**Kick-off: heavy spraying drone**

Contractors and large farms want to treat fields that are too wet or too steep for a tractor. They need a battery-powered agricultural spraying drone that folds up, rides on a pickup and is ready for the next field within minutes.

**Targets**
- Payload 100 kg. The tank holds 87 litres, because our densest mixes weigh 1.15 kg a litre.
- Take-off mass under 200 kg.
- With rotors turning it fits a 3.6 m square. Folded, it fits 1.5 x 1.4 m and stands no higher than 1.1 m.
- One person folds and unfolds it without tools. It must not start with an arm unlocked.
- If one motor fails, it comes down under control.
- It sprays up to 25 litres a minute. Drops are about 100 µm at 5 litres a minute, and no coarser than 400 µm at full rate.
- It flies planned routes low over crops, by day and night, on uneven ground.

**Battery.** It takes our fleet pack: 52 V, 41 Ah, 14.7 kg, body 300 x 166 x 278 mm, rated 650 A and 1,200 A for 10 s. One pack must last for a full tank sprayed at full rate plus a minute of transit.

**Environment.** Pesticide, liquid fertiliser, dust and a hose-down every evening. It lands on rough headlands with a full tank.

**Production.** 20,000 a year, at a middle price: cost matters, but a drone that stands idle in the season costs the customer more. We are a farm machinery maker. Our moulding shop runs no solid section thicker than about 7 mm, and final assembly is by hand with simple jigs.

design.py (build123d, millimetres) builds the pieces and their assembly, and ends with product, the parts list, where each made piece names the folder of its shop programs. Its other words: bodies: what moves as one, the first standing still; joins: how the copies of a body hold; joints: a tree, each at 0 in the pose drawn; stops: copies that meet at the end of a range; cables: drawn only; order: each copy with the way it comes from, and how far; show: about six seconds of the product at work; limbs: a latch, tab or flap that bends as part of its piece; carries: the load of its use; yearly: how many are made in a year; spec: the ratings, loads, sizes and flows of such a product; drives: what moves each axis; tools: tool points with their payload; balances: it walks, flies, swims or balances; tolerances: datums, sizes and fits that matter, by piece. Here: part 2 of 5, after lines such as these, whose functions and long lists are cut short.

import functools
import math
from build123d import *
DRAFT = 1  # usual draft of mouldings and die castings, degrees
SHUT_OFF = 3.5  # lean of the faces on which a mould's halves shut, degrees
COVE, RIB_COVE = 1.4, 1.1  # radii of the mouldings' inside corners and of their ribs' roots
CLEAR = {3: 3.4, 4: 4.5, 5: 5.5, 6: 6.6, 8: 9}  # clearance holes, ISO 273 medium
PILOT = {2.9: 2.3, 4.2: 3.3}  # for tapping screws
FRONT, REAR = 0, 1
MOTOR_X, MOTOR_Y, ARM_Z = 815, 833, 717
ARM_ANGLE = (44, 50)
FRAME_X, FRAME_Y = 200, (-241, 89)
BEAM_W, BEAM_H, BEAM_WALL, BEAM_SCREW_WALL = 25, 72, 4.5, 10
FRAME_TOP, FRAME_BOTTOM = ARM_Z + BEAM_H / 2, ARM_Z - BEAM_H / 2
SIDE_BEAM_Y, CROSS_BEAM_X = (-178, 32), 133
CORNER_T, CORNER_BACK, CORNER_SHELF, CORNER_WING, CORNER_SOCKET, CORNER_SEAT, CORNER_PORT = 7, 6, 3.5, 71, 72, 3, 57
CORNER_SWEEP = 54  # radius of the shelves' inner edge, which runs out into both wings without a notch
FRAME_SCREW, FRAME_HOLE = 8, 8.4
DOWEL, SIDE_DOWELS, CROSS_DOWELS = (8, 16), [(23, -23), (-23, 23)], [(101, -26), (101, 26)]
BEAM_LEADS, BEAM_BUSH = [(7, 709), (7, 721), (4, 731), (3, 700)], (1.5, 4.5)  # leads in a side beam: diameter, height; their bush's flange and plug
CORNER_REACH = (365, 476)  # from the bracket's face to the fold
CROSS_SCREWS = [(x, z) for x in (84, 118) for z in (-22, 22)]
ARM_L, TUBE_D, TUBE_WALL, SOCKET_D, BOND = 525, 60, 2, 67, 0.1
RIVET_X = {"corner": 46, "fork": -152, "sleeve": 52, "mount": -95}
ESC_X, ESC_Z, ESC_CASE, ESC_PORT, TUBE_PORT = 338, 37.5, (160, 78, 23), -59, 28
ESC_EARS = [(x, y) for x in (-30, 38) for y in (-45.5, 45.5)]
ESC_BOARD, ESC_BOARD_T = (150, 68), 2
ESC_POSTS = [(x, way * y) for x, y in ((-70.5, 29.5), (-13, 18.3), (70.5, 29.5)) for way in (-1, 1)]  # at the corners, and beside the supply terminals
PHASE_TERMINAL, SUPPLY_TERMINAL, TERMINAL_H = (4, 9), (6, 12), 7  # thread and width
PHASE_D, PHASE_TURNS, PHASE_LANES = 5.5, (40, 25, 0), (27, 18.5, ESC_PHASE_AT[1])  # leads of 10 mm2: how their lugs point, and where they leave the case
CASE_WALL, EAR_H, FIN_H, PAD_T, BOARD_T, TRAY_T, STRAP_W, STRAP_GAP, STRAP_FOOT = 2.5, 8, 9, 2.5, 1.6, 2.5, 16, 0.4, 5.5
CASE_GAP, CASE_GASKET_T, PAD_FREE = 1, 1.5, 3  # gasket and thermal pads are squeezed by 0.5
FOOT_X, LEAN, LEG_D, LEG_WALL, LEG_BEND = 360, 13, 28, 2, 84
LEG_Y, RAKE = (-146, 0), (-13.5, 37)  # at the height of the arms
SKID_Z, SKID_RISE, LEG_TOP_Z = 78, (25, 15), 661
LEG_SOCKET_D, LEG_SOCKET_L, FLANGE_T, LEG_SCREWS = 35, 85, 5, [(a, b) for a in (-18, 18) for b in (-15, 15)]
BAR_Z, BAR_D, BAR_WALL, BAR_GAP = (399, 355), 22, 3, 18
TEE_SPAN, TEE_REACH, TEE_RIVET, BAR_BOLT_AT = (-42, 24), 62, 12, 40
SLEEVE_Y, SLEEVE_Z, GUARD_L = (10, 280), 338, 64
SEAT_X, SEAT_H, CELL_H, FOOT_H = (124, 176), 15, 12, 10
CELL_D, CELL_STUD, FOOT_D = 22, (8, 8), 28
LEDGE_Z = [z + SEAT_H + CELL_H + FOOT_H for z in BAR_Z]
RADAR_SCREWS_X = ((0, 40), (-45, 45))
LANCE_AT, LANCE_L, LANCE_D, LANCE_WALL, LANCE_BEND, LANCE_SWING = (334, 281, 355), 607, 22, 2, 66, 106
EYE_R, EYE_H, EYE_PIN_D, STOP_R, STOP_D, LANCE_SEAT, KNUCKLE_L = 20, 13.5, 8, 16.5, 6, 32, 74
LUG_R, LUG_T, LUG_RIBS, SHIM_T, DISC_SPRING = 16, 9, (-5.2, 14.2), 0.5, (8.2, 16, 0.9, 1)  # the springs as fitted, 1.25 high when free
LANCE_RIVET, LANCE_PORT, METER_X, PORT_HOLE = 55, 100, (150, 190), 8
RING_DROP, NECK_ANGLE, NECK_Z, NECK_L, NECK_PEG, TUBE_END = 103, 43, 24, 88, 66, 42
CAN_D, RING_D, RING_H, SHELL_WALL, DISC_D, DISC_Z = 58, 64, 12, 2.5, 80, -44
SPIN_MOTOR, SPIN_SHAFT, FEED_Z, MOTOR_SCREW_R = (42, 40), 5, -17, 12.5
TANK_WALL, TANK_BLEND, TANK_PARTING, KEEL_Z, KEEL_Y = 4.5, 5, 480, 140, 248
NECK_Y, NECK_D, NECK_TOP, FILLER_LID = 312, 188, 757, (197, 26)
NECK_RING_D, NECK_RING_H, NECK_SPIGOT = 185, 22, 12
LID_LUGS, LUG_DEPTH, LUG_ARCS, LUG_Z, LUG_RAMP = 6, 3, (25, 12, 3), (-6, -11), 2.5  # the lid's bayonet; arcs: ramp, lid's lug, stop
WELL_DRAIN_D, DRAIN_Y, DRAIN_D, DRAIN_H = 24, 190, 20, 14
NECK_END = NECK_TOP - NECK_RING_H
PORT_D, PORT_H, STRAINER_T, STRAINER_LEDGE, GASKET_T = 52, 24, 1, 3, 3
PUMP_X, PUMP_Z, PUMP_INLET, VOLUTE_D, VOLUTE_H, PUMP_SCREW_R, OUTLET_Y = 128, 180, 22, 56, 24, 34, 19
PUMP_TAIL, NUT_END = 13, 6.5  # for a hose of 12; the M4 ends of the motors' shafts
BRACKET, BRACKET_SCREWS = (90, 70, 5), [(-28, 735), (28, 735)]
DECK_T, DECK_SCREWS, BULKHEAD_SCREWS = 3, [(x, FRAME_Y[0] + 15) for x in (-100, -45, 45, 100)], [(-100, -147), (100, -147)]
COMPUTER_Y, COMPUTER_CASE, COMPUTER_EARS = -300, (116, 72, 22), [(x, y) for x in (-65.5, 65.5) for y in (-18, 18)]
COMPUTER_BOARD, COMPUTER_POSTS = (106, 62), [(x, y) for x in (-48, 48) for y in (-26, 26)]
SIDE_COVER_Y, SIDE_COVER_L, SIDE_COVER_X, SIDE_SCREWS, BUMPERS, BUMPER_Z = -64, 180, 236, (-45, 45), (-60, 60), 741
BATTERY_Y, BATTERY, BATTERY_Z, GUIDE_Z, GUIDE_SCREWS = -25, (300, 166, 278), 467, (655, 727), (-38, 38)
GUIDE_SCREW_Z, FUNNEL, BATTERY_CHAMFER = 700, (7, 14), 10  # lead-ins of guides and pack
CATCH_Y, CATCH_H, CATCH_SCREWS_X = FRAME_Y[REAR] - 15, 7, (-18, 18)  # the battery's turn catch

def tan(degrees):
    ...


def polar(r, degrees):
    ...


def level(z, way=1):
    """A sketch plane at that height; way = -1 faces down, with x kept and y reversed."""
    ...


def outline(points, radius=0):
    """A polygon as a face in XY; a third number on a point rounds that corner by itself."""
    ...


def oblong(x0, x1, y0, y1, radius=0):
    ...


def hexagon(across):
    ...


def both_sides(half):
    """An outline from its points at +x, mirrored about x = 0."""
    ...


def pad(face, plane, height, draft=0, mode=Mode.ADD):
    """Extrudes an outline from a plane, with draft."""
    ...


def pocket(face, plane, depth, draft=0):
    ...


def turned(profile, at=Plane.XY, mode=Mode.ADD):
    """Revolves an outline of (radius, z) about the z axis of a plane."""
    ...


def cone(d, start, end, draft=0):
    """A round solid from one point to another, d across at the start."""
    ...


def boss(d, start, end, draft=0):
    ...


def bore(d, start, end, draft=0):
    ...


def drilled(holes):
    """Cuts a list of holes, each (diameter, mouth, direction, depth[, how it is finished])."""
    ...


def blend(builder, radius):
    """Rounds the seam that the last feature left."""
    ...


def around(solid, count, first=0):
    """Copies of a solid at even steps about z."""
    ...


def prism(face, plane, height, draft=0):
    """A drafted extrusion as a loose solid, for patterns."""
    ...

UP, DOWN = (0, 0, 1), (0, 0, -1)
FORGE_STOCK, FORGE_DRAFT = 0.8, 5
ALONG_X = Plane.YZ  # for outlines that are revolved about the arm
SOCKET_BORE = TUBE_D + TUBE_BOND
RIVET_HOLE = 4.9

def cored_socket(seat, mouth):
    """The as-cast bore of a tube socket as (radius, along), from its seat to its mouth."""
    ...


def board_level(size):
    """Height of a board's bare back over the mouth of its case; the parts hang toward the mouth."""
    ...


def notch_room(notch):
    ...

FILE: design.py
def case_holes(size, ears, posts):
    return [(4, (x, y, 0), UP, EAR_H, "tap") for x, y in ears] + [(3, (x, y, board_level(size)), UP, PAD_T + CASE_WALL + 3, "tap") for x, y in posts]


def case_casting(size, ears, posts, notches, side_fins):
    """A finned lid with its mouth on z = 0; notches: the cables' ways out, each (x0, x1, y0, y1, height)."""
    (length, width, height), wall = size, CASE_WALL
    with BuildPart() as case:
        pad(oblong(-length / 2, length / 2, -width / 2, width / 2, 6), level(0), height, 2)
        for x, y in ears:
            dx, dy = (0, math.copysign(3, y)) if abs(y) > width / 2 else (math.copysign(3, x), 0)
            pad(oblong(x - dx - 5 - abs(dx), x - dx + 5 + abs(dx), y - dy - 5 - abs(dy), y - dy + 5 + abs(dy), 3), level(0), EAR_H, 2)
        pocket(oblong(wall - length / 2, length / 2 - wall, wall - width / 2, width / 2 - wall, 3.5), level(0), height - wall, 2)
        count = int((length - 34) / 6.5)
        fins = [6.5 * (k - count / 2) for k in range(count + 1)]
        add([prism(oblong(x - 1.2, x + 1.2, 3 - width / 2, width / 2 - 3), level(height), FIN_H, 2.5) for x in fins])
        if side_fins:
            add([prism(oblong(x - 1.6, x + 1.6, way * (width / 2 - 2.2), way * (width / 2 + side_fins)), level(0), height - 1.5, 2)
                 for x in fins if all(abs(x - ear) > 9 for ear, _ in ears) for way in (1, -1)])
        for x, y in posts:
            boss(7.5, (x, y, height - 1), (x, y, height + 3), 3)
            boss(7, (x, y, height - wall), (x, y, board_level(size)), 3)
        add([notch_room(notch) for notch in notches], mode=Mode.SUBTRACT)
    return case.part


ESC_NOTCHES = [(ESC_CASE[0] / 2 - 6, ESC_CASE[0] / 2 + 3, -32.5, 32.5, 11)]
COMPUTER_NOTCHES = [(x - 13, x + 13, COMPUTER_CASE[1] / 2 - 6, COMPUTER_CASE[1] / 2 + 3, 7) for x in (-29, 0, 29)]
CASES = {"controller": (ESC_CASE, ESC_EARS, ESC_POSTS, ESC_NOTCHES, 2), "computer": (COMPUTER_CASE, COMPUTER_EARS, COMPUTER_POSTS, COMPUTER_NOTCHES, 0)}
# lugs for cores of 16 and 10 mm2: screw, width and thickness of the palm, diameter and bore of the barrel, length from the screw
POWER_LUG, PHASE_LUG = (6, 12, 2, 7.8, 5.6, 26), (4, 9, 1.6, 6.4, 4.5, 21)
TERMINAL_Z = board_level(ESC_CASE) - ESC_BOARD_T - TERMINAL_H  # the terminals' faces over the case's mouth
PHASE_Z = TERMINAL_Z - PHASE_LUG[3] / 2 - 0.2


def make_case(kind):
    with BuildPart() as case:
        add(case_casting(*CASES[kind]))
        drilled(case_holes(*CASES[kind][:3]))
    return case.part


def make_controller_case():
    return make_case("controller")


def make_computer_case():
    return make_case("computer")


def make_board(size, posts, thick=BOARD_T):
    with BuildPart() as board:
        with BuildSketch():
            Rectangle(*size)
            with Locations(*posts):
                Circle(1.6, mode=Mode.SUBTRACT)
        extrude(amount=thick)
    return board.part


def make_controller_board():
    return make_board(ESC_BOARD, ESC_POSTS, ESC_BOARD_T)


def make_terminal(d, width):
    """A tapped block that is soldered flat on the board, at z = 0."""
    with BuildPart() as terminal:
        pad(oblong(-width / 2, width / 2, -width / 2, width / 2, 1), level(0), TERMINAL_H)
        bore(d, (0, 0, 0), (0, 0, TERMINAL_H))
    return terminal.part


CASE_GASKET_W, CASE_GASKET_R = 4, (6, 2)


def make_controller_gasket():
    length, width, _ = ESC_CASE
    with BuildPart() as gasket:
        with BuildSketch():
            RectangleRounded(length, width, CASE_GASKET_R[0])
            RectangleRounded(length - 2 * CASE_GASKET_W, width - 2 * CASE_GASKET_W, CASE_GASKET_R[1], mode=Mode.SUBTRACT)
        extrude(amount=CASE_GASKET_T)
    return gasket.part


def make_lead_seal():
    """Fills the notch of the controller's case round the six phase leads; z = 0 is its flange, inside the wall, and y is up."""
    *_, half, height = ESC_NOTCHES[0]
    with BuildPart() as seal:
        pad(outline(both_sides([(half + 0.5, 0), (half + 0.5 - height * tan(5), height + 0.5)])), level(0), CASE_WALL + 0.5)
        pad(outline(both_sides([(half + 1.2, 0), (half + 1.2, height + 1.5)])), level(0, 1).offset(-1.5), 1.5)
        drilled([(PHASE_D - 0.2, (way * lane, PHASE_Z, -1.5), UP, CASE_WALL + 2) for lane in PHASE_LANES for way in (1, -1)])
    return seal.part


def make_flight_board():
    return make_board(COMPUTER_BOARD, COMPUTER_POSTS)


def make_block(length, width, height):
    with BuildPart() as block:
        Box(length, width, height, align=(Align.CENTER, Align.CENTER, Align.MIN))
    return block.part


def make_controller_tray():
    """The floor of the controller's case, with two saddles on the tube, whose axis is x."""
    length, width, under = *ESC_CASE[:2], ESC_Z - TRAY_T
    with BuildPart() as tray:
        with BuildSketch(level(under)):
            RectangleRounded(length, width, 6)
            with Locations(*ESC_EARS):
                RectangleRounded(12, 19, 4)
        extrude(amount=TRAY_T)
        for x, y in ESC_EARS:  # lands that stop the case on its gasket
            boss(10, (x, y, ESC_Z), (x, y, ESC_Z + CASE_GAP))
        for x in sorted({x for x, _ in ESC_EARS}):
            for dx in (-5, 5):
                pad(oblong(x + dx - 1.2, x + dx + 1.2, -24, 24), level(under, -1), 15, DRAFT)
        boss(TUBE_PORT + 5, (ESC_PORT, 0, under), (ESC_PORT, 0, 24), DRAFT)
        bore(TUBE_D, (-length, 0, 0), (length, 0, 0))
        boss(TUBE_PORT - 0.1, (ESC_PORT, 0, under), (ESC_PORT, 0, 25), DRAFT)  # spigot in the tube's port
        bore(TUBE_PORT - 4, (ESC_PORT, 0, ESC_Z), (ESC_PORT, 0, 20), DRAFT)
        drilled([(CLEAR[4], (x, y, under), UP, TRAY_T + CASE_GAP) for x, y in ESC_EARS])
    return tray.part


STRAP_TOP = ESC_Z - TRAY_T - STRAP_GAP
STRAP_HOLES = [(CLEAR[4], (y, STRAP_TOP + 0.1, 0), (0, -1, 0), STRAP_FOOT + 0.2) for _, y in ESC_EARS[:2]]


def strap_moulding():
    """A U about the z axis that opens toward +y."""
    r, foot = TUBE_D / 2, ESC_EARS[1][1] + 6
    with BuildPart() as strap:
        with BuildSketch() as flat:
            Circle(r + 3)
            add(outline(both_sides([(r + 3, 0), (r + 3, STRAP_TOP - STRAP_FOOT, 1.5), (foot, STRAP_TOP - STRAP_FOOT), (foot, STRAP_TOP)])))
            Circle(r, mode=Mode.SUBTRACT)
            Rectangle(TUBE_D, TUBE_D, align=(Align.CENTER, Align.MIN), mode=Mode.SUBTRACT)
        for way in (1, -1):
            extrude(flat.face(), STRAP_W / 2, dir=(0, 0, way), taper=0.5)
    return strap.part


def make_controller_strap():
    with BuildPart() as strap:
        add(strap_moulding())
        drilled(STRAP_HOLES)
    return strap.part


# ---------------------------------------------------------------- frame

def arm_frame(side, end):
    """x runs out along the arm from its fold, z is up."""
    x, y = polar(1, ARM_ANGLE[end])
    way = Vector(side * x, (2 * end - 1) * y)
    return Plane(Vector(side * MOTOR_X, (2 * end - 1) * MOTOR_Y, ARM_Z) - way * ARM_L, x_dir=way, z_dir=UP)


def hand(side, end):
    """+1 where the hinge lies on the arm's left; the folds of the other two arms are turned over."""
    return side * (1 - 2 * end)


def fold_frame(side, end):
    arm = arm_frame(side, end)
    return Plane(arm.origin, arm.x_dir, (0, 0, hand(side, end)))


def corner_frame(side, end):
    """z runs out along the arm from the bracket's face, y is up."""
    arm = arm_frame(side, end)
    return Plane(arm.origin - arm.x_dir * CORNER_REACH[end], arm.y_dir, arm.x_dir)


def local(plane, holes):
    """Holes given in the product, as a piece that stands on that plane has them."""
    return [(d, plane.to_local_coords(Vector(at)), plane.to_local_coords(plane.origin + Vector(way)), *rest) for d, at, way, *rest in holes]


def leg_screws(side, end, x):
    """Where the screws of a leg's flange cross the plane at x."""
    c, s = polar(1, RAKE[end])
    return [(side * x, LEG_Y[end] - a * s + b * c, ARM_Z + a * c + b * s) for a, b in LEG_SCREWS]


def cross_screws(side, end, out=0):
    return [(side * x, FRAME_Y[end] + (2 * end - 1) * out, ARM_Z + z) for x, z in CROSS_SCREWS]


def dowels(side, end, out=0):
    """A corner's four dowels, each where it crosses a plane so far outside its beam, and the way that it goes in."""
    return [*(((side * (FRAME_X + out), LEG_Y[end] + y, ARM_Z + z), (-side, 0, 0)) for y, z in SIDE_DOWELS),
            *(((side * x, FRAME_Y[end] + (2 * end - 1) * out, ARM_Z + z), (0, 1 - 2 * end, 0)) for x, z in CROSS_DOWELS)]


def corner_strip(side, end):
    """A corner bracket in plan, as its (x, z) from the side wing to the cross wing: its outside, its inside, and its back between the beams."""
    frame, out = corner_frame(side, end), 2 * end - 1
    centre, lines = frame.origin - frame.z_dir * CORNER_BACK, []
    for t in (CORNER_T, 0):
        x, y = side * (FRAME_X + t), FRAME_Y[end] + out * t
        lines.append([(x, LEG_Y[end] - out * CORNER_WING / 2, ARM_Z), (x, y, ARM_Z), (side * CORNER_WING, y, ARM_Z)])
    back = [centre + frame.x_dir * k for k in ((x - centre.X) / frame.x_dir.X, (y - centre.Y) / frame.x_dir.Y)]
    lines.append([lines[1][0], *back, lines[1][2]])
    return [[(p.X, p.Z) for p in (frame.to_local_coords(Vector(p)) for p in line)] for line in lines]


def corner_sweep(side, end):
    """In plan, the room between a bracket's wings that its shelves leave free."""
    first, apex, last = corner_strip(side, end)[1]
    return outline([first, (*apex, CORNER_SWEEP), last])


def corner_holes(side, end):
    wings = [*((FRAME_HOLE, at, (-side, 0, 0), CORNER_T) for at in leg_screws(side, end, FRAME_X + CORNER_T)),
             *((FRAME_HOLE, at, (0, 1 - 2 * end, 0), CORNER_T) for at in cross_screws(side, end, CORNER_T)),
             *((DOWEL[0], at, way, CORNER_T, "ream") for at, way in dowels(side, end, CORNER_T))]
    way = hand(side, end)
    return [*local(corner_frame(side, end), wings), (RIVET_HOLE, (way * (SOCKET_D / 2 + 0.3), 0, RIVET_X["corner"]), (-way, 0, 0), 4.3)]


def corner_casting(side, end):
    """The wings run straight on into the socket, with a shelf above and below."""
    (first, apex, last), inside, back = corner_strip(side, end)
    half, r = BEAM_H / 2, SOCKET_D / 2
    with BuildPart() as cores:
        pad(outline(inside), Plane.XZ.offset(-half), BEAM_H)
        pad(oblong(-60, 60, CORNER_SHELF - half, half - CORNER_SHELF), level(-CORNER_BACK), 40, DRAFT, Mode.INTERSECT)
        pocket(oblong(-16, 16, -half, half), level(-CORNER_BACK), 40, -DRAFT)
        pad(corner_sweep(side, end), Plane.XZ.offset(-half), BEAM_H)
        bore(SOCKET_D, (0, 0, -CORNER_BACK), (0, 0, 40), -DRAFT)
    with BuildPart() as corner:
        pad(outline([first, (*apex, 4), last, *back[::-1]]), Plane.XZ.offset(-half), BEAM_H)
        pad(oblong(-150, 150, -half, half), level(-66), 120, 0.6, Mode.INTERSECT)
        turned([(0, 0), (r + 0.5, 0), (r - 0.3, CORNER_SOCKET), (0, CORNER_SOCKET)])
        add(cores.part, mode=Mode.SUBTRACT)
        turned([(0, -CORNER_BACK), (CORNER_PORT / 2 - 0.2, -CORNER_BACK), (CORNER_PORT / 2, CORNER_SEAT), *cored_socket(CORNER_SEAT, CORNER_SOCKET), (0, CORNER_SOCKET)], mode=Mode.SUBTRACT)
    return corner.part


def make_corner(side, end):
    r = SOCKET_BORE / 2
    with BuildPart() as corner:
        add(corner_casting(side, end))
        turned([(0, CORNER_SEAT), (r, CORNER_SEAT), (r, CORNER_SOCKET - 0.6), (r + 0.6, CORNER_SOCKET), (0, CORNER_SOCKET)], mode=Mode.SUBTRACT)
        drilled(corner_holes(side, end))
    return corner.part


def make_corner_front_right():
    return make_corner(1, FRONT)


def make_corner_front_left():
    return make_corner(-1, FRONT)


def make_corner_rear_right():
    return make_corner(1, REAR)


def make_corner_rear_left():
    return make_corner(-1, REAR)


# A beam lies along x with its thick wall's face on y = 0 and its body toward +y
BEAM_OUTLINE = [(0, -BEAM_H / 2), (BEAM_W, -BEAM_H / 2), (BEAM_W, BEAM_H / 2), (0, BEAM_H / 2)]
BEAM_HOLLOW = [(y, z) for y, z in ((BEAM_SCREW_WALL, BEAM_WALL - BEAM_H / 2), (BEAM_W - BEAM_WALL, BEAM_WALL - BEAM_H / 2),
                                   (BEAM_W - BEAM_WALL, BEAM_H / 2 - BEAM_WALL), (BEAM_SCREW_WALL, BEAM_H / 2 - BEAM_WALL))]
BEAM_CORNER = 1.5
BEAMS = {"right": Plane((FRAME_X, 0, ARM_Z), (0, 1, 0), UP), "left": Plane((-FRAME_X, 0, ARM_Z), (0, 1, 0), DOWN),
         "front": Plane((0, FRAME_Y[FRONT], ARM_Z), (1, 0, 0), UP), "rear": Plane((0, FRAME_Y[REAR], ARM_Z), (-1, 0, 0), UP)}
SIDE_SCREW_X = FRAME_X - 13.5


def beam_span(name):
    return SIDE_BEAM_Y if name in ("left", "right") else (-CROSS_BEAM_X, CROSS_BEAM_X)


def beam_holes(name):
    if name in ("left", "right"):
        side = 1 if name == "right" else -1
        holes = [*((FRAME_SCREW, at, (-side, 0, 0), BEAM_SCREW_WALL, "tap") for end in (FRONT, REAR) for at in leg_screws(side, end, FRAME_X)),
                 *((PILOT[4.2], (side * SIDE_SCREW_X, SIDE_COVER_Y + y, FRAME_TOP), DOWN, BEAM_WALL) for y in SIDE_SCREWS),
                 *((4, (side * (FRAME_X - BEAM_W), BATTERY_Y + y, GUIDE_SCREW_Z), (side, 0, 0), BEAM_WALL, "tap") for y in GUIDE_SCREWS),
                 *((DOWEL[0], at, way, BEAM_SCREW_WALL, "ream") for end in (FRONT, REAR) for at, way in dowels(side, end)[:2])]
    else:
        end = FRONT if name == "front" else REAR
        holes = [(FRAME_SCREW, at, (0, 1 - 2 * end, 0), BEAM_SCREW_WALL, "tap") for side in (1, -1) for at in cross_screws(side, end)]
        holes += [(DOWEL[0], at, way, BEAM_SCREW_WALL, "ream") for side in (1, -1) for at, way in dowels(side, end)[2:]]
        if end == FRONT:
            holes += [(6, (x, FRAME_Y[FRONT], z), (0, 1, 0), BEAM_SCREW_WALL, "tap") for x, z in BRACKET_SCREWS]
            holes += [(PILOT[4.2], (x, y, FRAME_BOTTOM), UP, BEAM_WALL) for x, y in DECK_SCREWS]
        else:
            holes += [(PILOT[4.2], (x, CATCH_Y, FRAME_TOP), DOWN, BEAM_WALL) for x in CATCH_SCREWS_X]
    return local(BEAMS[name], holes)


def make_beam(name):
    start, end = beam_span(name)
    with BuildPart() as beam:
        with BuildSketch(Plane.YZ.offset(start)):
            add(outline(BEAM_OUTLINE, BEAM_CORNER))
            add(outline(BEAM_HOLLOW, BEAM_CORNER), mode=Mode.SUBTRACT)
        extrude(amount=end - start)
        drilled(beam_holes(name))
    return beam.part


def make_right_beam():
    return make_beam("right")


def make_left_beam():
    return make_beam("left")


def make_front_beam():
    return make_beam("front")


def make_rear_beam():
    return make_beam("rear")


BEAM_LEAD_X = FRAME_X - (BEAM_SCREW_WALL + BEAM_W - BEAM_WALL) / 2


def make_beam_bush():
    """Plugs an end of a side beam at z = 0, and holds its leads apart and off the metal; y is up."""
    (flange, plug), x, y = BEAM_BUSH, (BEAM_W - BEAM_WALL - BEAM_SCREW_WALL) / 2 + 0.15, BEAM_H / 2 - BEAM_WALL + 0.15
    with BuildPart() as bush:
        pad(oblong(-x, x, -y, y, BEAM_CORNER), level(0), plug, DRAFT)
        pad(oblong(-x - 2, x + 2, -y - 2, y + 2, 3), level(-flange), flange)
        for d, height in BEAM_LEADS:  # each lead is laid in through a slit
            bore(d - 0.2, (0, height - ARM_Z, -flange), (0, height - ARM_Z, plug))
            pocket(oblong(0, x + 2, height - ARM_Z - 0.9, height - ARM_Z + 0.9), level(-flange), flange + plug)
    return bush.part


# ---------------------------------------------------------------- landing frame

def on_hoop(side, y, z):
    return Vector(side * (FOOT_X - z * tan(LEAN)), y, z)


def on_leg(side, end, z):
    return on_hoop(side, LEG_Y[end] + (ARM_Z - z) * tan(RAKE[end]), z)


def leg_frame(side, end, z):
    """x runs up the leg, z points outward, square to it."""
    up = (on_leg(side, end, 1) - on_leg(side, end, 0)).normalized()
    return Plane(on_leg(side, end, z), up, Vector(side, 0, 0) - up * (side * up.X))


def tee_frame(side, end):
    """x runs up the leg, y points inward, square to it."""
    leg = leg_frame(side, end, BAR_Z[end])
    return Plane(leg.origin, leg.x_dir, leg.y_dir)


def bar_way(end):
    """The crossbar's direction in its tee."""
    tee = tee_frame(1, end)
    return tee.to_local_coords(tee.origin + Vector(-1, 0, 0))


def hoop_corners(side):
    """The corners of a hoop's centre line, from the top of the front leg to the top of the rear one."""
    lean = math.cos(math.radians(LEAN))
    ends = []
    for end, inward in ((FRONT, 1), (REAR, -1)):
        rake, rise = math.atan(abs(tan(RAKE[end])) * lean), math.radians(SKID_RISE[end])
        height = LEG_D / 2 / lean + LEG_BEND  # of the foot bend's centre, in the hoop's plane
        centre = on_leg(side, end, height * lean).Y + inward * LEG_BEND / math.cos(rake)
        tangent = LEG_BEND * math.tan((math.pi / 2 + rake + rise) / 2)
        leave = centre + inward * LEG_BEND * math.sin(rise), height - LEG_BEND * math.cos(rise)
        foot = on_hoop(side, leave[0] - inward * tangent * math.cos(rise), (leave[1] - tangent * math.sin(rise)) * lean)
        knee = on_hoop(side, leave[0] + inward * (SKID_Z / lean - leave[1]) / math.tan(rise), SKID_Z)
        ends.append([on_leg(side, end, LEG_TOP_Z), foot, knee])
    return [*ends[FRONT], *ends[REAR][::-1]]


def leg_rivets(side, end):
    """Planes on the leg's fittings, where its two rivets' heads lie."""
    socket, tee = leg_frame(side, end, LEG_TOP_Z), leg_frame(side, end, BAR_Z[end])
    return [Plane(f.from_local_coords((x, 0, LEG_SOCKET_D / 2)), f.x_dir, f.z_dir) for f, x in ((socket, 25 - LEG_SOCKET_L), (tee, TEE_RIVET))]


def hoop_holes(side):
    return [(RIVET_HOLE, p.origin - p.z_dir * (LEG_SOCKET_D - LEG_D) / 2, -p.z_dir, LEG_WALL + 0.5) for end in (FRONT, REAR) for p in leg_rivets(side, end)]


def make_bent_tube(corners, d, wall, radius, holes):
    with BuildPart() as tube:
        with BuildLine() as path:
            FilletPolyline(*corners, radius=radius)
        with BuildSketch(Plane(corners[0], z_dir=Vector(corners[1]) - Vector(corners[0]))):
            Circle(d / 2)
            Circle(d / 2 - wall, mode=Mode.SUBTRACT)
        sweep(path=path.wire())
        if holes:
            drilled(holes)
    return tube.part


def make_hoop_right():
    return make_bent_tube(hoop_corners(1), LEG_D, LEG_WALL, LEG_BEND, hoop_holes(1))


def make_hoop_left():
    return make_bent_tube(hoop_corners(-1), LEG_D, LEG_WALL, LEG_BEND, hoop_holes(-1))


def flange_plane(end):
    """The back of a leg socket's flange, in the socket; its origin is the middle of the screws."""
    frame = leg_frame(1, end, LEG_TOP_Z)
    (_, centre, out), = local(frame, [(0, (FRAME_X + CORNER_T, LEG_Y[end], ARM_Z), (1, 0, 0))])
    return Plane(centre, Vector(0, 1, 0).cross(out), out)


def leg_socket_holes(end):
    flange = [(FRAME_HOLE, at, (-1, 0, 0), FLANGE_T) for at in leg_screws(1, end, FRAME_X + CORNER_T + FLANGE_T)]
    return [*local(leg_frame(1, end, LEG_TOP_Z), flange), (RIVET_HOLE, (25 - LEG_SOCKET_L, 0, LEG_SOCKET_D / 2), DOWN, 4)]


LEG_BORE = LEG_D + BOND
LEG_CORE = [(0, 13), (5, 12), (10.5, 5), (11, 0), (LEG_BORE / 2 - 1.05, 0), (LEG_BORE / 2 - 0.3, -LEG_SOCKET_L), (0, -LEG_SOCKET_L)]


def leg_socket_casting(end):
    """The leg ends at x = 0 and runs toward -x; z is outward."""
    r, flange = LEG_SOCKET_D / 2, flange_plane(end)
    centre = flange.origin.X
    with BuildPart() as socket:
        pad(outline([(centre + 29, -24, 7), (centre + 29, 24, 7), (centre - 26, 24, 10), (-4, 14), (-4, -14), (centre - 26, -24, 10)]), level(-12), 50, DRAFT)
        split(bisect_by=flange)
        split(bisect_by=flange.offset(FLANGE_T), keep=Keep.BOTTOM)
        turned([(0, r - 0.5), (7, r - 1.5), (14, 10), (r, 0), (r, -LEG_SOCKET_L), (0, -LEG_SOCKET_L)], ALONG_X)
        with BuildPart():  # fills the gap between dome and flange
            pad(outline([(5, -16), (10, -14.4), (16.3, -7.3), (17.4, 0), (16.3, 7.3), (10, 14.4), (5, 16)]), level(-0.5), 10, -DRAFT)
            split(bisect_by=flange.offset(1), keep=Keep.BOTTOM)
        with BuildPart():  # rib
            pad(oblong(-30, centre + 24, -3.6, 3.6), level(0), r + 9, DRAFT)
            split(bisect_by=flange.offset(1))
            split(bisect_by=Plane((-30, 0, r - 1), z_dir=(-0.3, 0, 1)), keep=Keep.BOTTOM)
            split(bisect_by=Plane(flange.from_local_coords((0, 0, FLANGE_T)) + Vector(21, 0, 0), z_dir=(0.3, 0, 1)), keep=Keep.BOTTOM)
        turned(LEG_CORE, ALONG_X, Mode.SUBTRACT)
    return socket.part


def make_leg_socket(end):
    r = LEG_BORE / 2
    with BuildPart() as socket:
        add(leg_socket_casting(end))
        turned([(0, 0), (r, 0), (r, 0.6 - LEG_SOCKET_L), (r + 0.6, -LEG_SOCKET_L), (0, -LEG_SOCKET_L)], ALONG_X, Mode.SUBTRACT)
        drilled(leg_socket_holes(end))
    return socket.part


def make_front_leg_socket():
    return make_leg_socket(FRONT)


def make_rear_leg_socket():
    return make_leg_socket(REAR)


BAR_SOCKET_D = BAR_D + 7


def leg_cores(end):
    """The leg's way through a tee as it is cast: two cores that draw square to the bar, pass each other, and leave stock for the drill."""
    way, stock = bar_way(end), cone(LEG_D - 0.6, (TEE_SPAN[0], 0, 0), (TEE_SPAN[1], 0, 0))
    up = Vector(way.Y, -way.X)
    return [(cone(LEG_D - 1.4, Vector(x, 0, 0) + up * math.copysign(5, x), Vector(x, 0, 0) - up * math.copysign(75, x), 0.7) & stock).solid() for x in TEE_SPAN]


BAR_BOLT, BAR_BOSS = 6, (14, 30)


def tee_holes(end):
    return [(RIVET_HOLE, (TEE_RIVET, -LEG_SOCKET_D / 2, 0), (0, 1, 0), 4), (BAR_BOLT + 0.2, bar_way(end) * BAR_BOLT_AT + Vector(0, 0, BAR_BOSS[1] / 2), DOWN, BAR_BOSS[1])]


def tee_casting(end, lug=None):
    way, heel = bar_way(end), Vector(TEE_SPAN[0], LEG_SOCKET_D / 2)
    with BuildPart() as tee:
        boss(LEG_SOCKET_D, (TEE_SPAN[0], 0, 0), (TEE_SPAN[1], 0, 0))
        boss(BAR_SOCKET_D, (0, 0, 0), way * TEE_REACH)
        for z in (1, -1):
            extrude(outline([(p.X, p.Y) for p in (heel - Vector(0, 2), Vector(0, 15), way * (TEE_REACH - 6) - Vector(12, 0), heel + way * 13, heel)]), 2, dir=(0, 0, z))  # gusset
            boss(BAR_BOSS[0], way * BAR_BOLT_AT, way * BAR_BOLT_AT + Vector(0, 0, z * BAR_BOSS[1] / 2), 2)
        if lug:
            add(lug)
        add([*leg_cores(end), cone(BAR_D + 0.15, way * BAR_GAP, way * TEE_REACH, -0.6)], mode=Mode.SUBTRACT)
    return tee.part


def make_front_tee():
    with BuildPart() as tee:
        add(tee_casting(FRONT))
        bore(LEG_BORE, (TEE_SPAN[0], 0, 0), (TEE_SPAN[1], 0, 0))
        drilled(tee_holes(FRONT))
    return tee.part


LUG_TOP = LANCE_AT[2] - EYE_H / 2
LUG_FLAT = EYE_R + 4  # the faced part of the lug reaches so far in from the hinge


def lance_hinge(side):
    """On the lug's face under the lance's eye, square to the product."""
    return Plane((side * LANCE_AT[0], LANCE_AT[1], LUG_TOP))


def tee_on_lug(side):
    """Where a rear tee's own axes lie, seen from its lance hinge."""
    return lance_hinge(side).location.inverse() * tee_frame(side, REAR).location


def rear_tee_casting(side):
    """A tee with the lug of the lance's hinge; its origin is that hinge."""
    root = side * (on_leg(1, REAR, LUG_TOP).X + 4 - LANCE_AT[0])
    outward = Plane((root, 0, 0), (0, side, 0), (side, 0, 0))
    with BuildPart() as lug:
        pad(outline([(root, -LUG_R - 1), (side * LUG_R, 0.2 - LUG_R, 5), (side * LUG_R, LUG_R - 0.2, 4), (root, LUG_R + 1)]), level(-LUG_T - 1), LUG_T + 3)
        pad(oblong(-30, 30, -LUG_T, 0.75), outward, 75, 0.6, Mode.INTERSECT)
        for y in LUG_RIBS:
            with BuildPart():
                pad(oblong(side * y - 2, side * y + 2, -LUG_T - 13, 2 - LUG_T), outward, abs(root) + 12, 0.6)
                split(bisect_by=Plane((0, 0, -LUG_T - 12), z_dir=(-side, 0, 1)))
    with BuildPart() as tee:
        add(tee_on_lug(side) * tee_casting(REAR, tee_on_lug(side).inverse() * lug.part))
    return tee.part


def stop_pin(side):
    return polar(STOP_R, 90 + side * LANCE_SWING / 2)


def rear_tee_holes(side):
    place = Plane(tee_on_lug(side))
    return [(d, place.from_local_coords(Vector(at)), place.from_local_coords(Vector(way)) - place.origin, depth) for d, at, way, depth in tee_holes(REAR)]


def make_rear_tee(side):
    with BuildPart() as tee:
        add(rear_tee_casting(side))
        add(tee_on_lug(side) * cone(LEG_BORE, (TEE_SPAN[0], 0, 0), (TEE_SPAN[1], 0, 0)), mode=Mode.SUBTRACT)
        pocket(oblong(-LUG_FLAT, LUG_FLAT, -25, 25), level(0), 3)
        drilled([*rear_tee_holes(side), (6, (0, 0, 0), DOWN, LUG_T), (STOP_D, (*stop_pin(side), 0), DOWN, LUG_T + 0.5)])
    return tee.part


def make_rear_tee_right():
    return make_rear_tee(1)


def make_rear_tee_left():
    return make_rear_tee(-1)


def bar_centre(end):
    return Vector(0, on_leg(1, end, BAR_Z[end]).Y, BAR_Z[end])


def bar_half(end):
    return on_leg(1, end, BAR_Z[end]).X - BAR_GAP


def bar_bolt(side, end):
    """Where a tee's bolt crosses the bar's axis; z points to its head, toward the middle of the drone."""
    tee = tee_frame(side, end)
    return Plane(tee.from_local_coords(bar_way(end) * BAR_BOLT_AT), (1, 0, 0), tee.z_dir * math.copysign(1, -tee.z_dir.Z))


def bar_holes(end):
    bolts = [bar_bolt(side, end) for side in (1, -1)]
    return [*((BAR_BOLT + 0.2, p.origin - bar_centre(end) + p.z_dir * BAR_D / 2, -p.z_dir, BAR_D) for p in bolts),
            *((d, (x, 0, BAR_D / 2), DOWN, BAR_D) for d, places in ((CLEAR[6], (-SEAT_X[end], SEAT_X[end])), (CLEAR[4], RADAR_SCREWS_X[end])) for x in places)]


def make_bar(end):
    with BuildPart() as bar:
        half, r = bar_half(end), BAR_D / 2
        turned([(r - BAR_WALL, -half), (r, -half), (r, half), (r - BAR_WALL, half)], ALONG_X)
        drilled(bar_holes(end))
    return bar.part


def make_front_bar():
    return make_bar(FRONT)


def make_rear_bar():
    return make_bar(REAR)


def make_leg_guard():
    r, half = LEG_D / 2 - 0.3, GUARD_L / 2
    with BuildPart() as guard:
        turned([(r, -half), (r + 2.5, -half), (r + 4, 8 - half), (r + 4.5, -9), (r + 6.5, -7), (r + 6.5, 7), (r + 4.5, 9), (r + 4, half - 8), (r + 2.5, half), (r, half)])
    return guard.part


def guard_places(side):
    corners = hoop_corners(side)
    runs = [(corners[2], corners[3], SLEEVE_Y[0]), (corners[3], corners[4], SLEEVE_Y[1])]
    skid = [Plane(a + (b - a) * ((y - a.Y) / (b.Y - a.Y)), z_dir=b - a) for a, b, y in runs]
    return [*skid, Plane(on_leg(side, FRONT, SLEEVE_Z - GUARD_L / 4), z_dir=corners[0] - corners[1])]


SEAT_L, SEAT_SKIRT = 58, 9


def seat_ends():
    """All that lies between a tank seat's leaning ends."""
    return prism(oblong(-SEAT_L / 2, SEAT_L / 2, -20, 20), level(-SEAT_SKIRT), 30, SHUT_OFF)


def seat_room():
    """The bar's way through a tank seat, open below."""
    r = BAR_D / 2
    with BuildPart() as room:
        with BuildSketch(Plane.YZ.offset(-SEAT_L)):
            Circle(r)
            add(outline(both_sides([(r, 0), (r + 0.3, -SEAT_SKIRT - 3)])))
        extrude(amount=2 * SEAT_L)
        add(seat_ends(), mode=Mode.INTERSECT)
    return room.part


def make_tank_seat():
    r = BAR_D / 2 + 3.5
    with BuildPart() as seat:
        with BuildSketch(Plane.YZ.offset(-SEAT_L / 2)):
            Circle(r)
            add(outline(both_sides([(r, 0), (r + 0.3, -r)])))
        extrude(amount=SEAT_L)
        add(seat_ends(), mode=Mode.INTERSECT)
        boss(20.5, (0, 0, 6), (0, 0, SEAT_H), 2)
        add(seat_room(), mode=Mode.SUBTRACT)
        bore(CLEAR[6], (0, 0, 0), (0, 0, SEAT_H))
    return seat.part


# ---------------------------------------------------------------- tank and pumps

def faceted(facets, inset=0, both=True):
    """The convex body behind planes, each (point, outward normal) and mirrored about x = 0, moved in by inset."""
    body = Solid.make_box(3000, 3000, 3000, Plane((-1500, -1500, -1000)))
    for at, way in facets:
        for side in (1, -1) if both and way[0] else (1,):
            plane = Plane((side * at[0], at[1], at[2]), z_dir=(side * way[0], way[1], way[2]))
            body = body.split(plane.offset(-inset), Keep.BOTTOM)
    return body.solid()


def pillow(facets, radius, inset, both=True):
    """A faceted body with all its edges rounded, moved in by inset; its faces are always in the same order."""
    faces = offset(faceted(facets, radius, both), radius - inset, mode=Mode.PRIVATE).faces()
    return Solid(Shell(sorted(faces, key=lambda face: [round(v, 1) for v in face.center()])))

def walls(corners, z, draft):
    """Facets through a line in plan, given from the front round +x to the rear; they lean in above z, or below it if draft is negative."""
    return [((*a, z), (*polar(1, math.degrees(math.atan2(a[0] - b[0], b[1] - a[1]))), tan(draft))) for a, b in zip(corners, corners[1:])]


TANK_PLAN = [(0, -238), (168, -238), (228, -120), (228, 240), (56, 505), (0, 505)]  # its rear corners clear the lower rotors by 30
TANK_BODY = [*walls(TANK_PLAN, TANK_PARTING, 2), *walls(TANK_PLAN, TANK_PARTING, -2), *walls(TANK_PLAN[2:4], TANK_PARTING + 8, LEAN + 0.5),
             ((0, 0, LEDGE_Z[FRONT]), DOWN), ((0, -238, 522), (0, -tan(24), 1)), ((0, 0, 660), UP)]
TANK_TOWER = [*walls([(0, 108), (132, 108), (172, 168), (172, 305), (76, 455), (0, 455)], 660, 5), ((0, 0, 722), UP), ((0, 0, 540), DOWN)]
TANK_KEEL = [*walls([(54, -196), (160, -196), (208, -105), (208, KEEL_Y), (54, KEEL_Y), (54, -196)], LEDGE_Z[FRONT], -3),
             ((0, -180, 322), (0, -tan(30), -1)), ((0, 0, KEEL_Z), DOWN), ((0, 0, 500), UP)]
TANK_BELLY = [*walls([(0, -160), (120, -160), (120, 225), (0, 225)], LEDGE_Z[FRONT], -4), ((0, -150, 350), (0, -tan(30), -1)), ((0, 0, KEEL_Z + 30), DOWN), ((0, 0, 495), UP)]
TAIL_PLAN = [(0, 150), (222, 150), (222, 450), (160, 540), (0, 540)]
TANK_TAIL = [*walls(TAIL_PLAN, TANK_PARTING, 2), *walls(TAIL_PLAN, TANK_PARTING, -2), ((0, 0, LEDGE_Z[REAR]), DOWN), ((0, 0, 508), UP)]  # 48 under the lower blades' tips
BATTERY_WELL = [*walls([(0, BATTERY_Y - 88), (155, BATTERY_Y - 88), (155, BATTERY_Y + 88), (0, BATTERY_Y + 88)], BATTERY_Z, -1), ((0, 0, BATTERY_Z - 5), DOWN), ((0, 0, 700), UP)]
FRONT_NOTCH = [*walls([(0, -300), (85, -300), (48, -212), (0, -212)], 470, 8), ((0, 0, 478), UP), ((0, 0, 400), DOWN)]


def pump_frame(side):
    """On the keel's rear wall; z points out of the tank, x toward the outlet."""
    return Plane((side * PUMP_X, KEEL_Y - (LEDGE_Z[FRONT] - PUMP_Z) * tan(3), PUMP_Z), (side, 0, 0), (0, 1, -tan(3)))


TANK_FEET = [(side * SEAT_X[end], bar_centre(end).Y, LEDGE_Z[end]) for end in (FRONT, REAR) for side in (1, -1)]
DRAINS_AT = [(side * PUMP_X, DRAIN_Y, KEEL_Z) for side in (1, -1)]  # at the lowest point of each keel
TANK_HOLES = [*((PUMP_INLET, pump_frame(side).origin, -pump_frame(side).z_dir, TANK_WALL + 1) for side in (1, -1)), *((PUMP_INLET, point, UP, TANK_WALL + 1) for point in DRAINS_AT)]


def tank_form(inset, neck_top):
    """The tank as a solid: its outside, or with inset the liquid in it."""
    keel, r = pillow(TANK_KEEL, 25, inset, both=False), NECK_D / 2 - inset
    with BuildPart() as form:
        add(pillow(TANK_BODY, 30, inset))
        for bulge in (pillow(TANK_TOWER, 35, inset), pillow(TANK_TAIL, 25, inset), pillow(TANK_BELLY, 25, inset), keel, keel.mirror(Plane.YZ)):
            add(bulge)
            blend(form, TANK_BLEND + inset)
        turned([(0, 700), (r + 2, 700), (r, NECK_END - 2), (r, neck_top), (0, neck_top)], Plane((0, NECK_Y, 0)))
        blend(form, 3 + inset)
        add(pillow(BATTERY_WELL, 10, -inset), mode=Mode.SUBTRACT)
        blend(form, TANK_BLEND + 2 - inset)
        bore(WELL_DRAIN_D + 2 * inset, (0, BATTERY_Y, BATTERY_Z + 5), (0, BATTERY_Y, KEEL_Z), -2)  # a tunnel drains the well and lets air in under the pack
        blend(form, TANK_BLEND + 2 - inset)
        add(pillow(FRONT_NOTCH, 20, -inset), mode=Mode.SUBTRACT)
        blend(form, TANK_BLEND + 2 - inset)
        for x, y, z in TANK_FEET[:2]:  # flats for the front feet
            turned([(0, inset), (14.3 - inset, inset, 3.5 - inset / 2), (14.7 - inset, 31), (0, 31)], Plane((x, y, z)))
            blend(form, 1.5 + inset)
    return form.part


def make_tank():
    with BuildPart() as tank:
        add(tank_form(0, NECK_END))
        add(tank_form(TANK_WALL, NECK_END + 5), mode=Mode.SUBTRACT)
        drilled(TANK_HOLES)
    return tank.part


def make_tank_foot():
    """Spin-welded under the tank at z = 0; its insert takes the load cell's stud."""
    hole = CELL_STUD[0] / 2 + 0.5  # the insert's listed hole; its knurl stands over this and melts in
    with BuildPart() as foot:
        turned([(0, 0), (FOOT_D / 2, 0), (FOOT_D / 2, -2.5), (8.8, -2.5), (8.5, -FOOT_H), (hole + 0.03, -FOOT_H), (hole - 0.05, -1.2), (0, -1.2)])
        add(around(prism(oblong(7, CELL_D / 2 + 1.5, -1.3, 1.3), level(-2.5, -1), FOOT_H - 2.5, DRAFT), 6))
    return foot.part


def make_load_cell():
    """Bolted to the bar by its base and to the tank by its stud, so that all the load passes through it."""
    (stud, length), r = CELL_STUD, CELL_D / 2
    with BuildPart() as cell:
        turned([(3, 0), (r, 0), (r, CELL_H), (stud / 2, CELL_H), (stud / 2, CELL_H + length), (0, CELL_H + length), (0, CELL_H - 2), (3, CELL_H - 2)])
    return cell.part


DRAIN_PITCH, DRAIN_HOLE = 1.5, [(DRAIN_D, (0, 0, -DRAIN_H), UP, DRAIN_H, "tap")]


def drain_boss_moulding():
    """Spin-welded under a keel at z = 0."""
    r, core = DRAIN_D / 2, (DRAIN_D - DRAIN_PITCH) / 2
    with BuildPart() as drain:
        turned([(core - 0.2, 0), (r + 9, 0), (r + 9, -3), (r + 4.2, -3), (r + 4, -DRAIN_H), (core, -DRAIN_H)])
    return drain.part


def make_drain_boss():
    with BuildPart() as drain:
        add(drain_boss_moulding())
        drilled(DRAIN_HOLE)
    return drain.part


def make_drain_plug():
    """Its head's seal bears on z = 0."""
    with BuildPart() as plug:
        turned([(0, 11), (DRAIN_D / 2 - 1, 11), (DRAIN_D / 2, 10), (DRAIN_D / 2, 0), (DRAIN_D / 2 + 4, 0), (DRAIN_D / 2 + 4, -3), (0, -3)])
        pad(hexagon(19), level(-3, -1), 7)
    return plug.part


LID_TOP = 3.5
LID_MOUTH, LID_PLAY = LID_TOP - FILLER_LID[1], 0.5
LID_TURN = 360 / LID_LUGS - sum(LUG_ARCS[1:])


def sector(r0, r1, start, arc):
    """A piece of a ring in plan."""
    with BuildSketch() as flat:
        Circle(r1)
        Circle(r0, mode=Mode.SUBTRACT)
        add(outline([(0, 0), polar(2 * r1, start), polar(2 * r1, start + arc)]), mode=Mode.INTERSECT)
    return flat.face()


def ring_lug():
    """Shut, the lid's lug lies under the level part, against the stop; the ramp before it draws the lid down on its gasket."""
    (ramp, land, stop), (top, under), r = LUG_ARCS, LUG_Z, NECK_RING_D / 2
    with BuildPart() as lug:
        section = outline([(r - 1, under), (r + LUG_DEPTH, under), (r + LUG_DEPTH, under + 3), (r - 1, top + 0.5)])
        revolve(Rot(0, 0, -stop - 0.5) * Plane.XZ.location * section, Axis.Z, stop + 0.5 + ramp)
        way = Vector(*polar(1, land + 90))
        split(bisect_by=Plane((*polar(r, land), under), z_dir=Vector(UP) - way * (LUG_RAMP / (r * math.radians(ramp - land)))))
        pad(sector(r - 0.8, r + LUG_DEPTH - 0.2, -stop, stop), level(under, 1).offset(-3), 3)
    return lug.part


def make_neck_ring():
    """Spin-welded on the tank's neck; z = 0 is its top."""
    r, seat, end, spigot = NECK_RING_D / 2, -NECK_RING_H, -NECK_RING_H - NECK_SPIGOT, NECK_D / 2 - TANK_WALL - 1
    with BuildPart() as ring:
        turned([(r - 0.15, 0), (r, LUG_Z[1]), (r - 0.15, seat), (spigot, seat), (spigot - 0.15, end), (spigot - 2.35, end), (spigot - 2.5, seat), (spigot - 2.45, seat + STRAINER_LEDGE),
                (spigot + 0.8, seat + STRAINER_LEDGE), (spigot + 1, 0)])
        add(around(ring_lug(), LID_LUGS))
    return ring.part


LID_LUG_Z = LUG_Z[1] - GASKET_T


def lid_windows():
    """The steel that forms the top of each of the lid's lugs passes through its roof, outside the gasket."""
    r = NECK_RING_D / 2 + LID_PLAY
    window = prism(sector(r, r + LUG_DEPTH + 1, 0, LUG_ARCS[1]), level(LID_LUG_Z), LID_TOP - LID_LUG_Z, -SHUT_OFF)
    return around((window & cone(2 * (r + LUG_DEPTH + 0.3), (0, 0, LID_LUG_Z), (0, 0, LID_TOP), -0.6)).solid(), LID_LUGS)


def make_filler_lid():
    """z = 0 is the face that bears on the gasket; an eighth of a turn opens it."""
    (across, height), r = FILLER_LID, NECK_RING_D / 2 + LID_PLAY
    with BuildPart() as lid:
        pad(outline([polar(across / 2 + 2.5, 11.25 + 22.5 * k) for k in range(16)], 20), level(LID_MOUTH), height, 0.6)
        pad(outline([polar(37, 22.5 + 45 * k) for k in range(8)], 6), level(LID_TOP), PORT_H, 3)  # spanner grip round the quick filler
        turned([(0, LID_MOUTH), (r + LUG_DEPTH + 0.25, LID_MOUTH), (r + LUG_DEPTH, 0), (31.5, 0), (30.4, PORT_H), (PORT_D / 2 + 0.8, PORT_H), (PORT_D / 2, PORT_H + 0.8),
                (PORT_D / 2, PORT_H + 5), (0, PORT_H + 5)], mode=Mode.SUBTRACT)
        add(around(prism(sector(r, r + LUG_DEPTH + 1, 0, LUG_ARCS[1]), level(LID_LUG_Z - 3), 3), LID_LUGS))
        add(lid_windows(), mode=Mode.SUBTRACT)
        drilled([(10, (x, y, 0), UP, LID_TOP) for x, y in VENTS])
    return lid.part


VENTS = [polar(66, 180), polar(66, 215)]


def make_vent():
    with BuildPart() as vent:
        turned([(3.5, -7), (4.7, -7), (5.7, -LID_TOP - 0.6), (5.7, -LID_TOP), (5.2, -LID_TOP), (5.2, 0), (7.5, 0), (7.5, 2), (6, 3.5), (0, 3.5), (0, 2), (3.5, 2)])
    return vent.part


def make_filler_cap():
    """A soft plug with a pull tab toward -y, whose bead snaps under the port's lip; z = 0 lies on the lid."""
    r = PORT_D / 2 + 0.5
    with BuildPart() as cap:
        turned([(0, 10), (27, 10), (32, 7), (32.5, 0), (29.9, 0), (29, 6), (r + 0.4, 6.8), (r, 0), (r, -3), (r + 0.4, -4.2), (r - 1.2, -8), (r - 3, -8), (r - 3.3, 7), (0, 7)])
        pad(outline([(-7, -50, 5), (7, -50, 5), (12, -29), (0, -31), (-12, -29)]), level(0), 3.5, 3)
    return cap.part


def make_strainer():
    """Hangs by its rim on the neck ring's ledge; its collar ends just under the lid, and stops it before the gasket is crushed."""
    r, collar = NECK_D / 2 - TANK_WALL - 0.5, NECK_RING_H - STRAINER_LEDGE + GASKET_T - 0.3
    with BuildPart() as strainer:
        turned([(r, 0), (r, STRAINER_T), (r - 3.4, STRAINER_T), (r - 3.4, collar), (r - 4.2, collar), (r - 4.2, 0), (r - 21, -69.4), (0, -69.4), (0, -70), (r - 20.4, -70), (r - 3.6, 0)])
    return strainer.part


VOLUTE_NECK = 6
OUTLET_Z = VOLUTE_NECK + VOLUTE_H / 2
PUMP_FACE = VOLUTE_NECK + VOLUTE_H
PUMP_SCREWS = [polar(PUMP_SCREW_R, a) for a in (90, 180, 270, 345)]
OUTLET_CORE = [(0, 8), (4, 8), (4.5, 62), (0, 62)]
OUTLET_AXIS = Plane((0, OUTLET_Y, OUTLET_Z), (0, 1, 0), (1, 0, 0))


def make_volute():
    """Spin-welded to the tank at z = 0; the motor closes its other end."""
    r, inlet = VOLUTE_D / 2, PUMP_INLET / 2 - 0.1
    with BuildPart() as volute:
        turned([(inlet - 2, -4), (inlet - 0.1, -4), (inlet, 0), (inlet + 3, 0), (inlet + 3.2, VOLUTE_NECK), (r + 3.3, VOLUTE_NECK), (r + 3.5, OUTLET_Z), (r + 3.3, PUMP_FACE), (0, PUMP_FACE), (0, -4)])
        for x, y in PUMP_SCREWS:
            for z in (VOLUTE_NECK, PUMP_FACE):
                boss(9.5, (x, y, OUTLET_Z), (x, y, z), DRAFT)
        turned([(0, 10), (PUMP_TAIL / 2, 10), (PUMP_TAIL / 2, 50), (7.2, 52), (6, 62), (0, 62)], OUTLET_AXIS)  # barbed tail
        turned([(0, -4), (inlet - 2.2, -4), (inlet - 2, VOLUTE_NECK + 3), (r - 0.3, VOLUTE_NECK + 3), (r, PUMP_FACE - 0.9), (r + 0.5, PUMP_FACE), (0, PUMP_FACE)], mode=Mode.SUBTRACT)
        turned(OUTLET_CORE, OUTLET_AXIS, Mode.SUBTRACT)
        for x, y in PUMP_SCREWS:
            bore(PILOT[4.2] + 0.2, (x, y, PUMP_FACE), (x, y, PUMP_FACE - 20.5), 0.6)
    return volute.part


def flatted(d, z0, z1):
    """A shaft of d with its driving flat."""
    return cone(d, (0, 0, z0), (0, 0, z1)).split(Plane.YZ.offset(d / 2 - 0.5), Keep.BOTTOM)


def shaft_seat(nut, mouth):
    """The hole through a moulded hub: it fits the shaft's flat beside the nut, and has draft above."""
    with BuildPart() as seat:
        add(flatted(SPIN_SHAFT + 0.1, nut, nut + 5))
        boss(SPIN_SHAFT + 0.2, (0, 0, nut + 5), (0, 0, mouth), -DRAFT)
    return seat.part


IMPELLER_Z = (VOLUTE_NECK + 4, PUMP_FACE - 8)
IMPELLER_HUB = (IMPELLER_Z[1] - 4.5, IMPELLER_Z[1] + 2.5)


def make_impeller():
    """Turns clockwise, seen from the motor, with its vanes bent back."""
    (tips, back), (nose, top) = IMPELLER_Z, IMPELLER_HUB
    with BuildPart() as impeller:
        turned([(0, top), (23, top), (23, back), (5.5, back), (5, nose), (0, nose)])
        vane = outline([(8.2, -1), (13.6, -3.8), (16.8, -9), (17.2, -12), (19.2, -12), (19, -8.5), (15, -2), (9, 1)])
        add(around(prism(vane, level(back, -1), back - tips, DRAFT), 6))
        add(shaft_seat(nose, top), mode=Mode.SUBTRACT)
    return impeller.part


PUMP_FLANGE, PUMP_SPIGOT, PUMP_SEAL, SEAL_Z = 4, 4.5, (52.7, 2), PUMP_FACE - 2.4  # O-ring in a radial groove, ISO 3601-2


def make_pump_motor():
    """A canned motor: its spigot and seal enter the volute, and magnets turn the wet shaft."""
    with BuildPart() as motor:
        turned([(3, PUMP_FACE - PUMP_SPIGOT), (VOLUTE_D / 2 - 0.25, PUMP_FACE - PUMP_SPIGOT), (VOLUTE_D / 2 - 0.25, PUMP_FACE), (31, PUMP_FACE), (31, PUMP_FACE + PUMP_FLANGE),
                (28, PUMP_FACE + PUMP_FLANGE), (28, PUMP_FACE + 52), (24, PUMP_FACE + 56), (0, PUMP_FACE + 56), (0, PUMP_FACE + 30), (3, PUMP_FACE + 30)])
        turned([(PUMP_SEAL[0] / 2, SEAL_Z - 1.3), (30, SEAL_Z - 1.3), (30, SEAL_Z + 1.3), (PUMP_SEAL[0] / 2, SEAL_Z + 1.3)], mode=Mode.SUBTRACT)
        for x, y in PUMP_SCREWS:
            boss(11, (x, y, PUMP_FACE), (x, y, PUMP_FACE + PUMP_FLANGE))
        drilled([(CLEAR[4], (x, y, PUMP_FACE), UP, PUMP_FLANGE) for x, y in PUMP_SCREWS])
    return motor.part


def make_pump_seal():
    inside, cord = PUMP_SEAL
    with BuildPart() as seal:
        Torus((inside + cord) / 2, cord / 2)
    return seal.part


def make_motor_spindle(nut, shoulder, end):
    with BuildPart() as spindle:
        boss(4, (0, 0, nut - NUT_END), (0, 0, nut + 1))
        add(flatted(SPIN_SHAFT, nut + 0.2, shoulder))
        boss(5.94, (0, 0, shoulder), (0, 0, end))
    return spindle.part


# ---------------------------------------------------------------- lances and atomisers

def lance_frame(side):
    return Plane((side * LANCE_AT[0], *LANCE_AT[1:]), (0, -1, 0), UP)


ATOMISER = Plane((LANCE_L, 0, -RING_DROP), (-1, 0, 0), UP)  # on the lance; its x points back to the hinge
NECK = Plane((0, 0, NECK_Z), (0, 1, 0), (polar(1, NECK_ANGLE)[0], 0, polar(1, NECK_ANGLE)[1]))
LANCE_CORNERS = [(LANCE_SEAT, 0, 0), (LANCE_L - (RING_DROP - NECK_Z) / tan(NECK_ANGLE), 0, 0), ATOMISER.from_local_coords(NECK.from_local_coords((0, 0, TUBE_END)))]
LANCE_HOLES = [(RIVET_HOLE, (LANCE_RIVET, 0, LANCE_D / 2), DOWN, LANCE_WALL + 0.5),
               *((PORT_HOLE, (x, 0, LANCE_D / 2), DOWN, LANCE_WALL + 2.5) for x in (LANCE_PORT, *METER_X)),  # the flow meter's screws go in through two of these
               *((CLEAR[4], (x, 0, -LANCE_D / 2), UP, LANCE_WALL + 0.5) for x in METER_X),
               (4.2, ATOMISER.from_local_coords(NECK.from_local_coords((LANCE_D / 2, 0, NECK_PEG))), (0, 1, 0), LANCE_D)]


def make_lance_tube():
    return make_bent_tube(LANCE_CORNERS, LANCE_D, LANCE_WALL, LANCE_BEND, LANCE_HOLES)


KNUCKLE_SOCKET_D, KNUCKLE_BORE, KNUCKLE_DRILL, EYE_FLAT = LANCE_D + 9, LANCE_D + BOND, 20, EYE_R + 2
KNUCKLE_HOLES = [(RIVET_HOLE, (LANCE_RIVET, 0, KNUCKLE_SOCKET_D / 2), DOWN, 5)]
STOP_SLOT, STOP_DEPTH = STOP_D + 2, 4
STOP_ARC = LANCE_SWING / 2 - math.degrees((STOP_SLOT - STOP_D - 0.1) / 2 / STOP_R)
STOP_ENDS = [(*polar(STOP_R, 180 + way * STOP_ARC), -EYE_H / 2) for way in (1, -1)]


def knuckle_forging():
    r = KNUCKLE_SOCKET_D / 2
    with BuildPart() as knuckle:
        with BuildSketch() as eye:
            Circle(EYE_R)
            add(oblong(0, LANCE_SEAT + 4, -13, 13))
        for way in (1, -1):
            extrude(eye.face(), EYE_H / 2 + FORGE_STOCK, dir=(0, 0, way), taper=FORGE_DRAFT)
        turned([(0, EYE_FLAT), (6, EYE_FLAT + 0.6), (r, LANCE_SEAT - 2), (r, KNUCKLE_L), (0, KNUCKLE_L + r * tan(FORGE_DRAFT))], ALONG_X)
    return knuckle.part


def make_lance_knuckle():
    """The eye turns about z; the stop pin runs in an arc under it, which serves the left and the right lance."""
    half, r, drill = EYE_H / 2, KNUCKLE_BORE / 2, KNUCKLE_DRILL / 2
    with BuildPart() as knuckle:
        add(knuckle_forging())
        for way in (1, -1):
            pocket(oblong(-EYE_FLAT, EYE_FLAT, -EYE_FLAT, EYE_FLAT), level(way * half, way), 2)
        with BuildSketch(level(-half)):
            SlotArc(Edge.make_circle(STOP_R, start_angle=180 - STOP_ARC, end_angle=180 + STOP_ARC), STOP_SLOT)
        extrude(amount=STOP_DEPTH, mode=Mode.SUBTRACT)
        turned([(0, LANCE_SEAT - drill * tan(31)), (drill, LANCE_SEAT), (r, LANCE_SEAT), (r, KNUCKLE_L - 0.6), (r + 2.6, KNUCKLE_L + 2), (0, KNUCKLE_L + 2)], ALONG_X, Mode.SUBTRACT)
        drilled([(EYE_PIN_D + 0.1, (0, 0, half), DOWN, EYE_H), *KNUCKLE_HOLES])
    return knuckle.part


def make_disc_spring():
    inside, outside, thick, height = DISC_SPRING
    with BuildPart() as spring:
        turned([(outside / 2, 0), (outside / 2, thick), (inside / 2, height), (inside / 2, height - thick)])
    return spring.part


def make_lance_grommet():
    """z = 0 lies on the tube."""
    r = PORT_HOLE / 2
    with BuildPart() as grommet:
        turned([(2, 1.5), (r + 1.5, 1.5), (r + 1.5, 0), (r + 0.1, 0), (r + 0.1, -3.2), (r + 0.7, -3.4), (r - 0.5, -4.5), (2, -4.5)])
    return grommet.part


SHELL_EARS, EAR_T = [(-CAN_D / 2 - 3.5, 24), *((p.X, p.Z) for p in (NECK.from_local_coords((0, way * 23.5, NECK_PEG)) for way in (1, -1)))], 6.5
SHELL_EAR_D, SHAFT_WAY = 11, 8
FEED_SCREWS, DISC_MOTOR_Z = [(-MOTOR_SCREW_R, 0), (MOTOR_SCREW_R, 0)], SHELL_WALL - RING_H / 2


def atomiser_form():
    r, foot, top = CAN_D / 2, -RING_H / 2, SPIN_MOTOR[1] + 10
    with BuildPart() as form:
        turned([(0, foot), (r - 4, foot), (r - 1.5, foot + 0.8), (r - 1.5, -foot), (r, 0.6 - foot), (r, top - 10, 8), (r - 13, top, 10), (0, top + 1)])
        turned([(0, 0), (23, 0), (19, NECK_L - 9), (LANCE_D / 2 + 2, NECK_L - 0.6), (LANCE_D / 2 - 1, NECK_L + 0.3), (0, NECK_L + 0.3)], NECK)
    return form.part


def round_rib(root, tip, z):
    """A rib in the revolved outline of a hollow, with leaning flanks and coved roots."""
    return [(root, z - 1.4, RIB_COVE), (tip, z - 0.8), (tip, z + 0.8), (root, z + 1.4, RIB_COVE)]


def shell_floor(side):
    """It leans for draft, but for the screws' seats."""
    return Plane((0, 0, -RING_H / 2), (1, 0, 0), (0, -side * tan(0.6), 1))
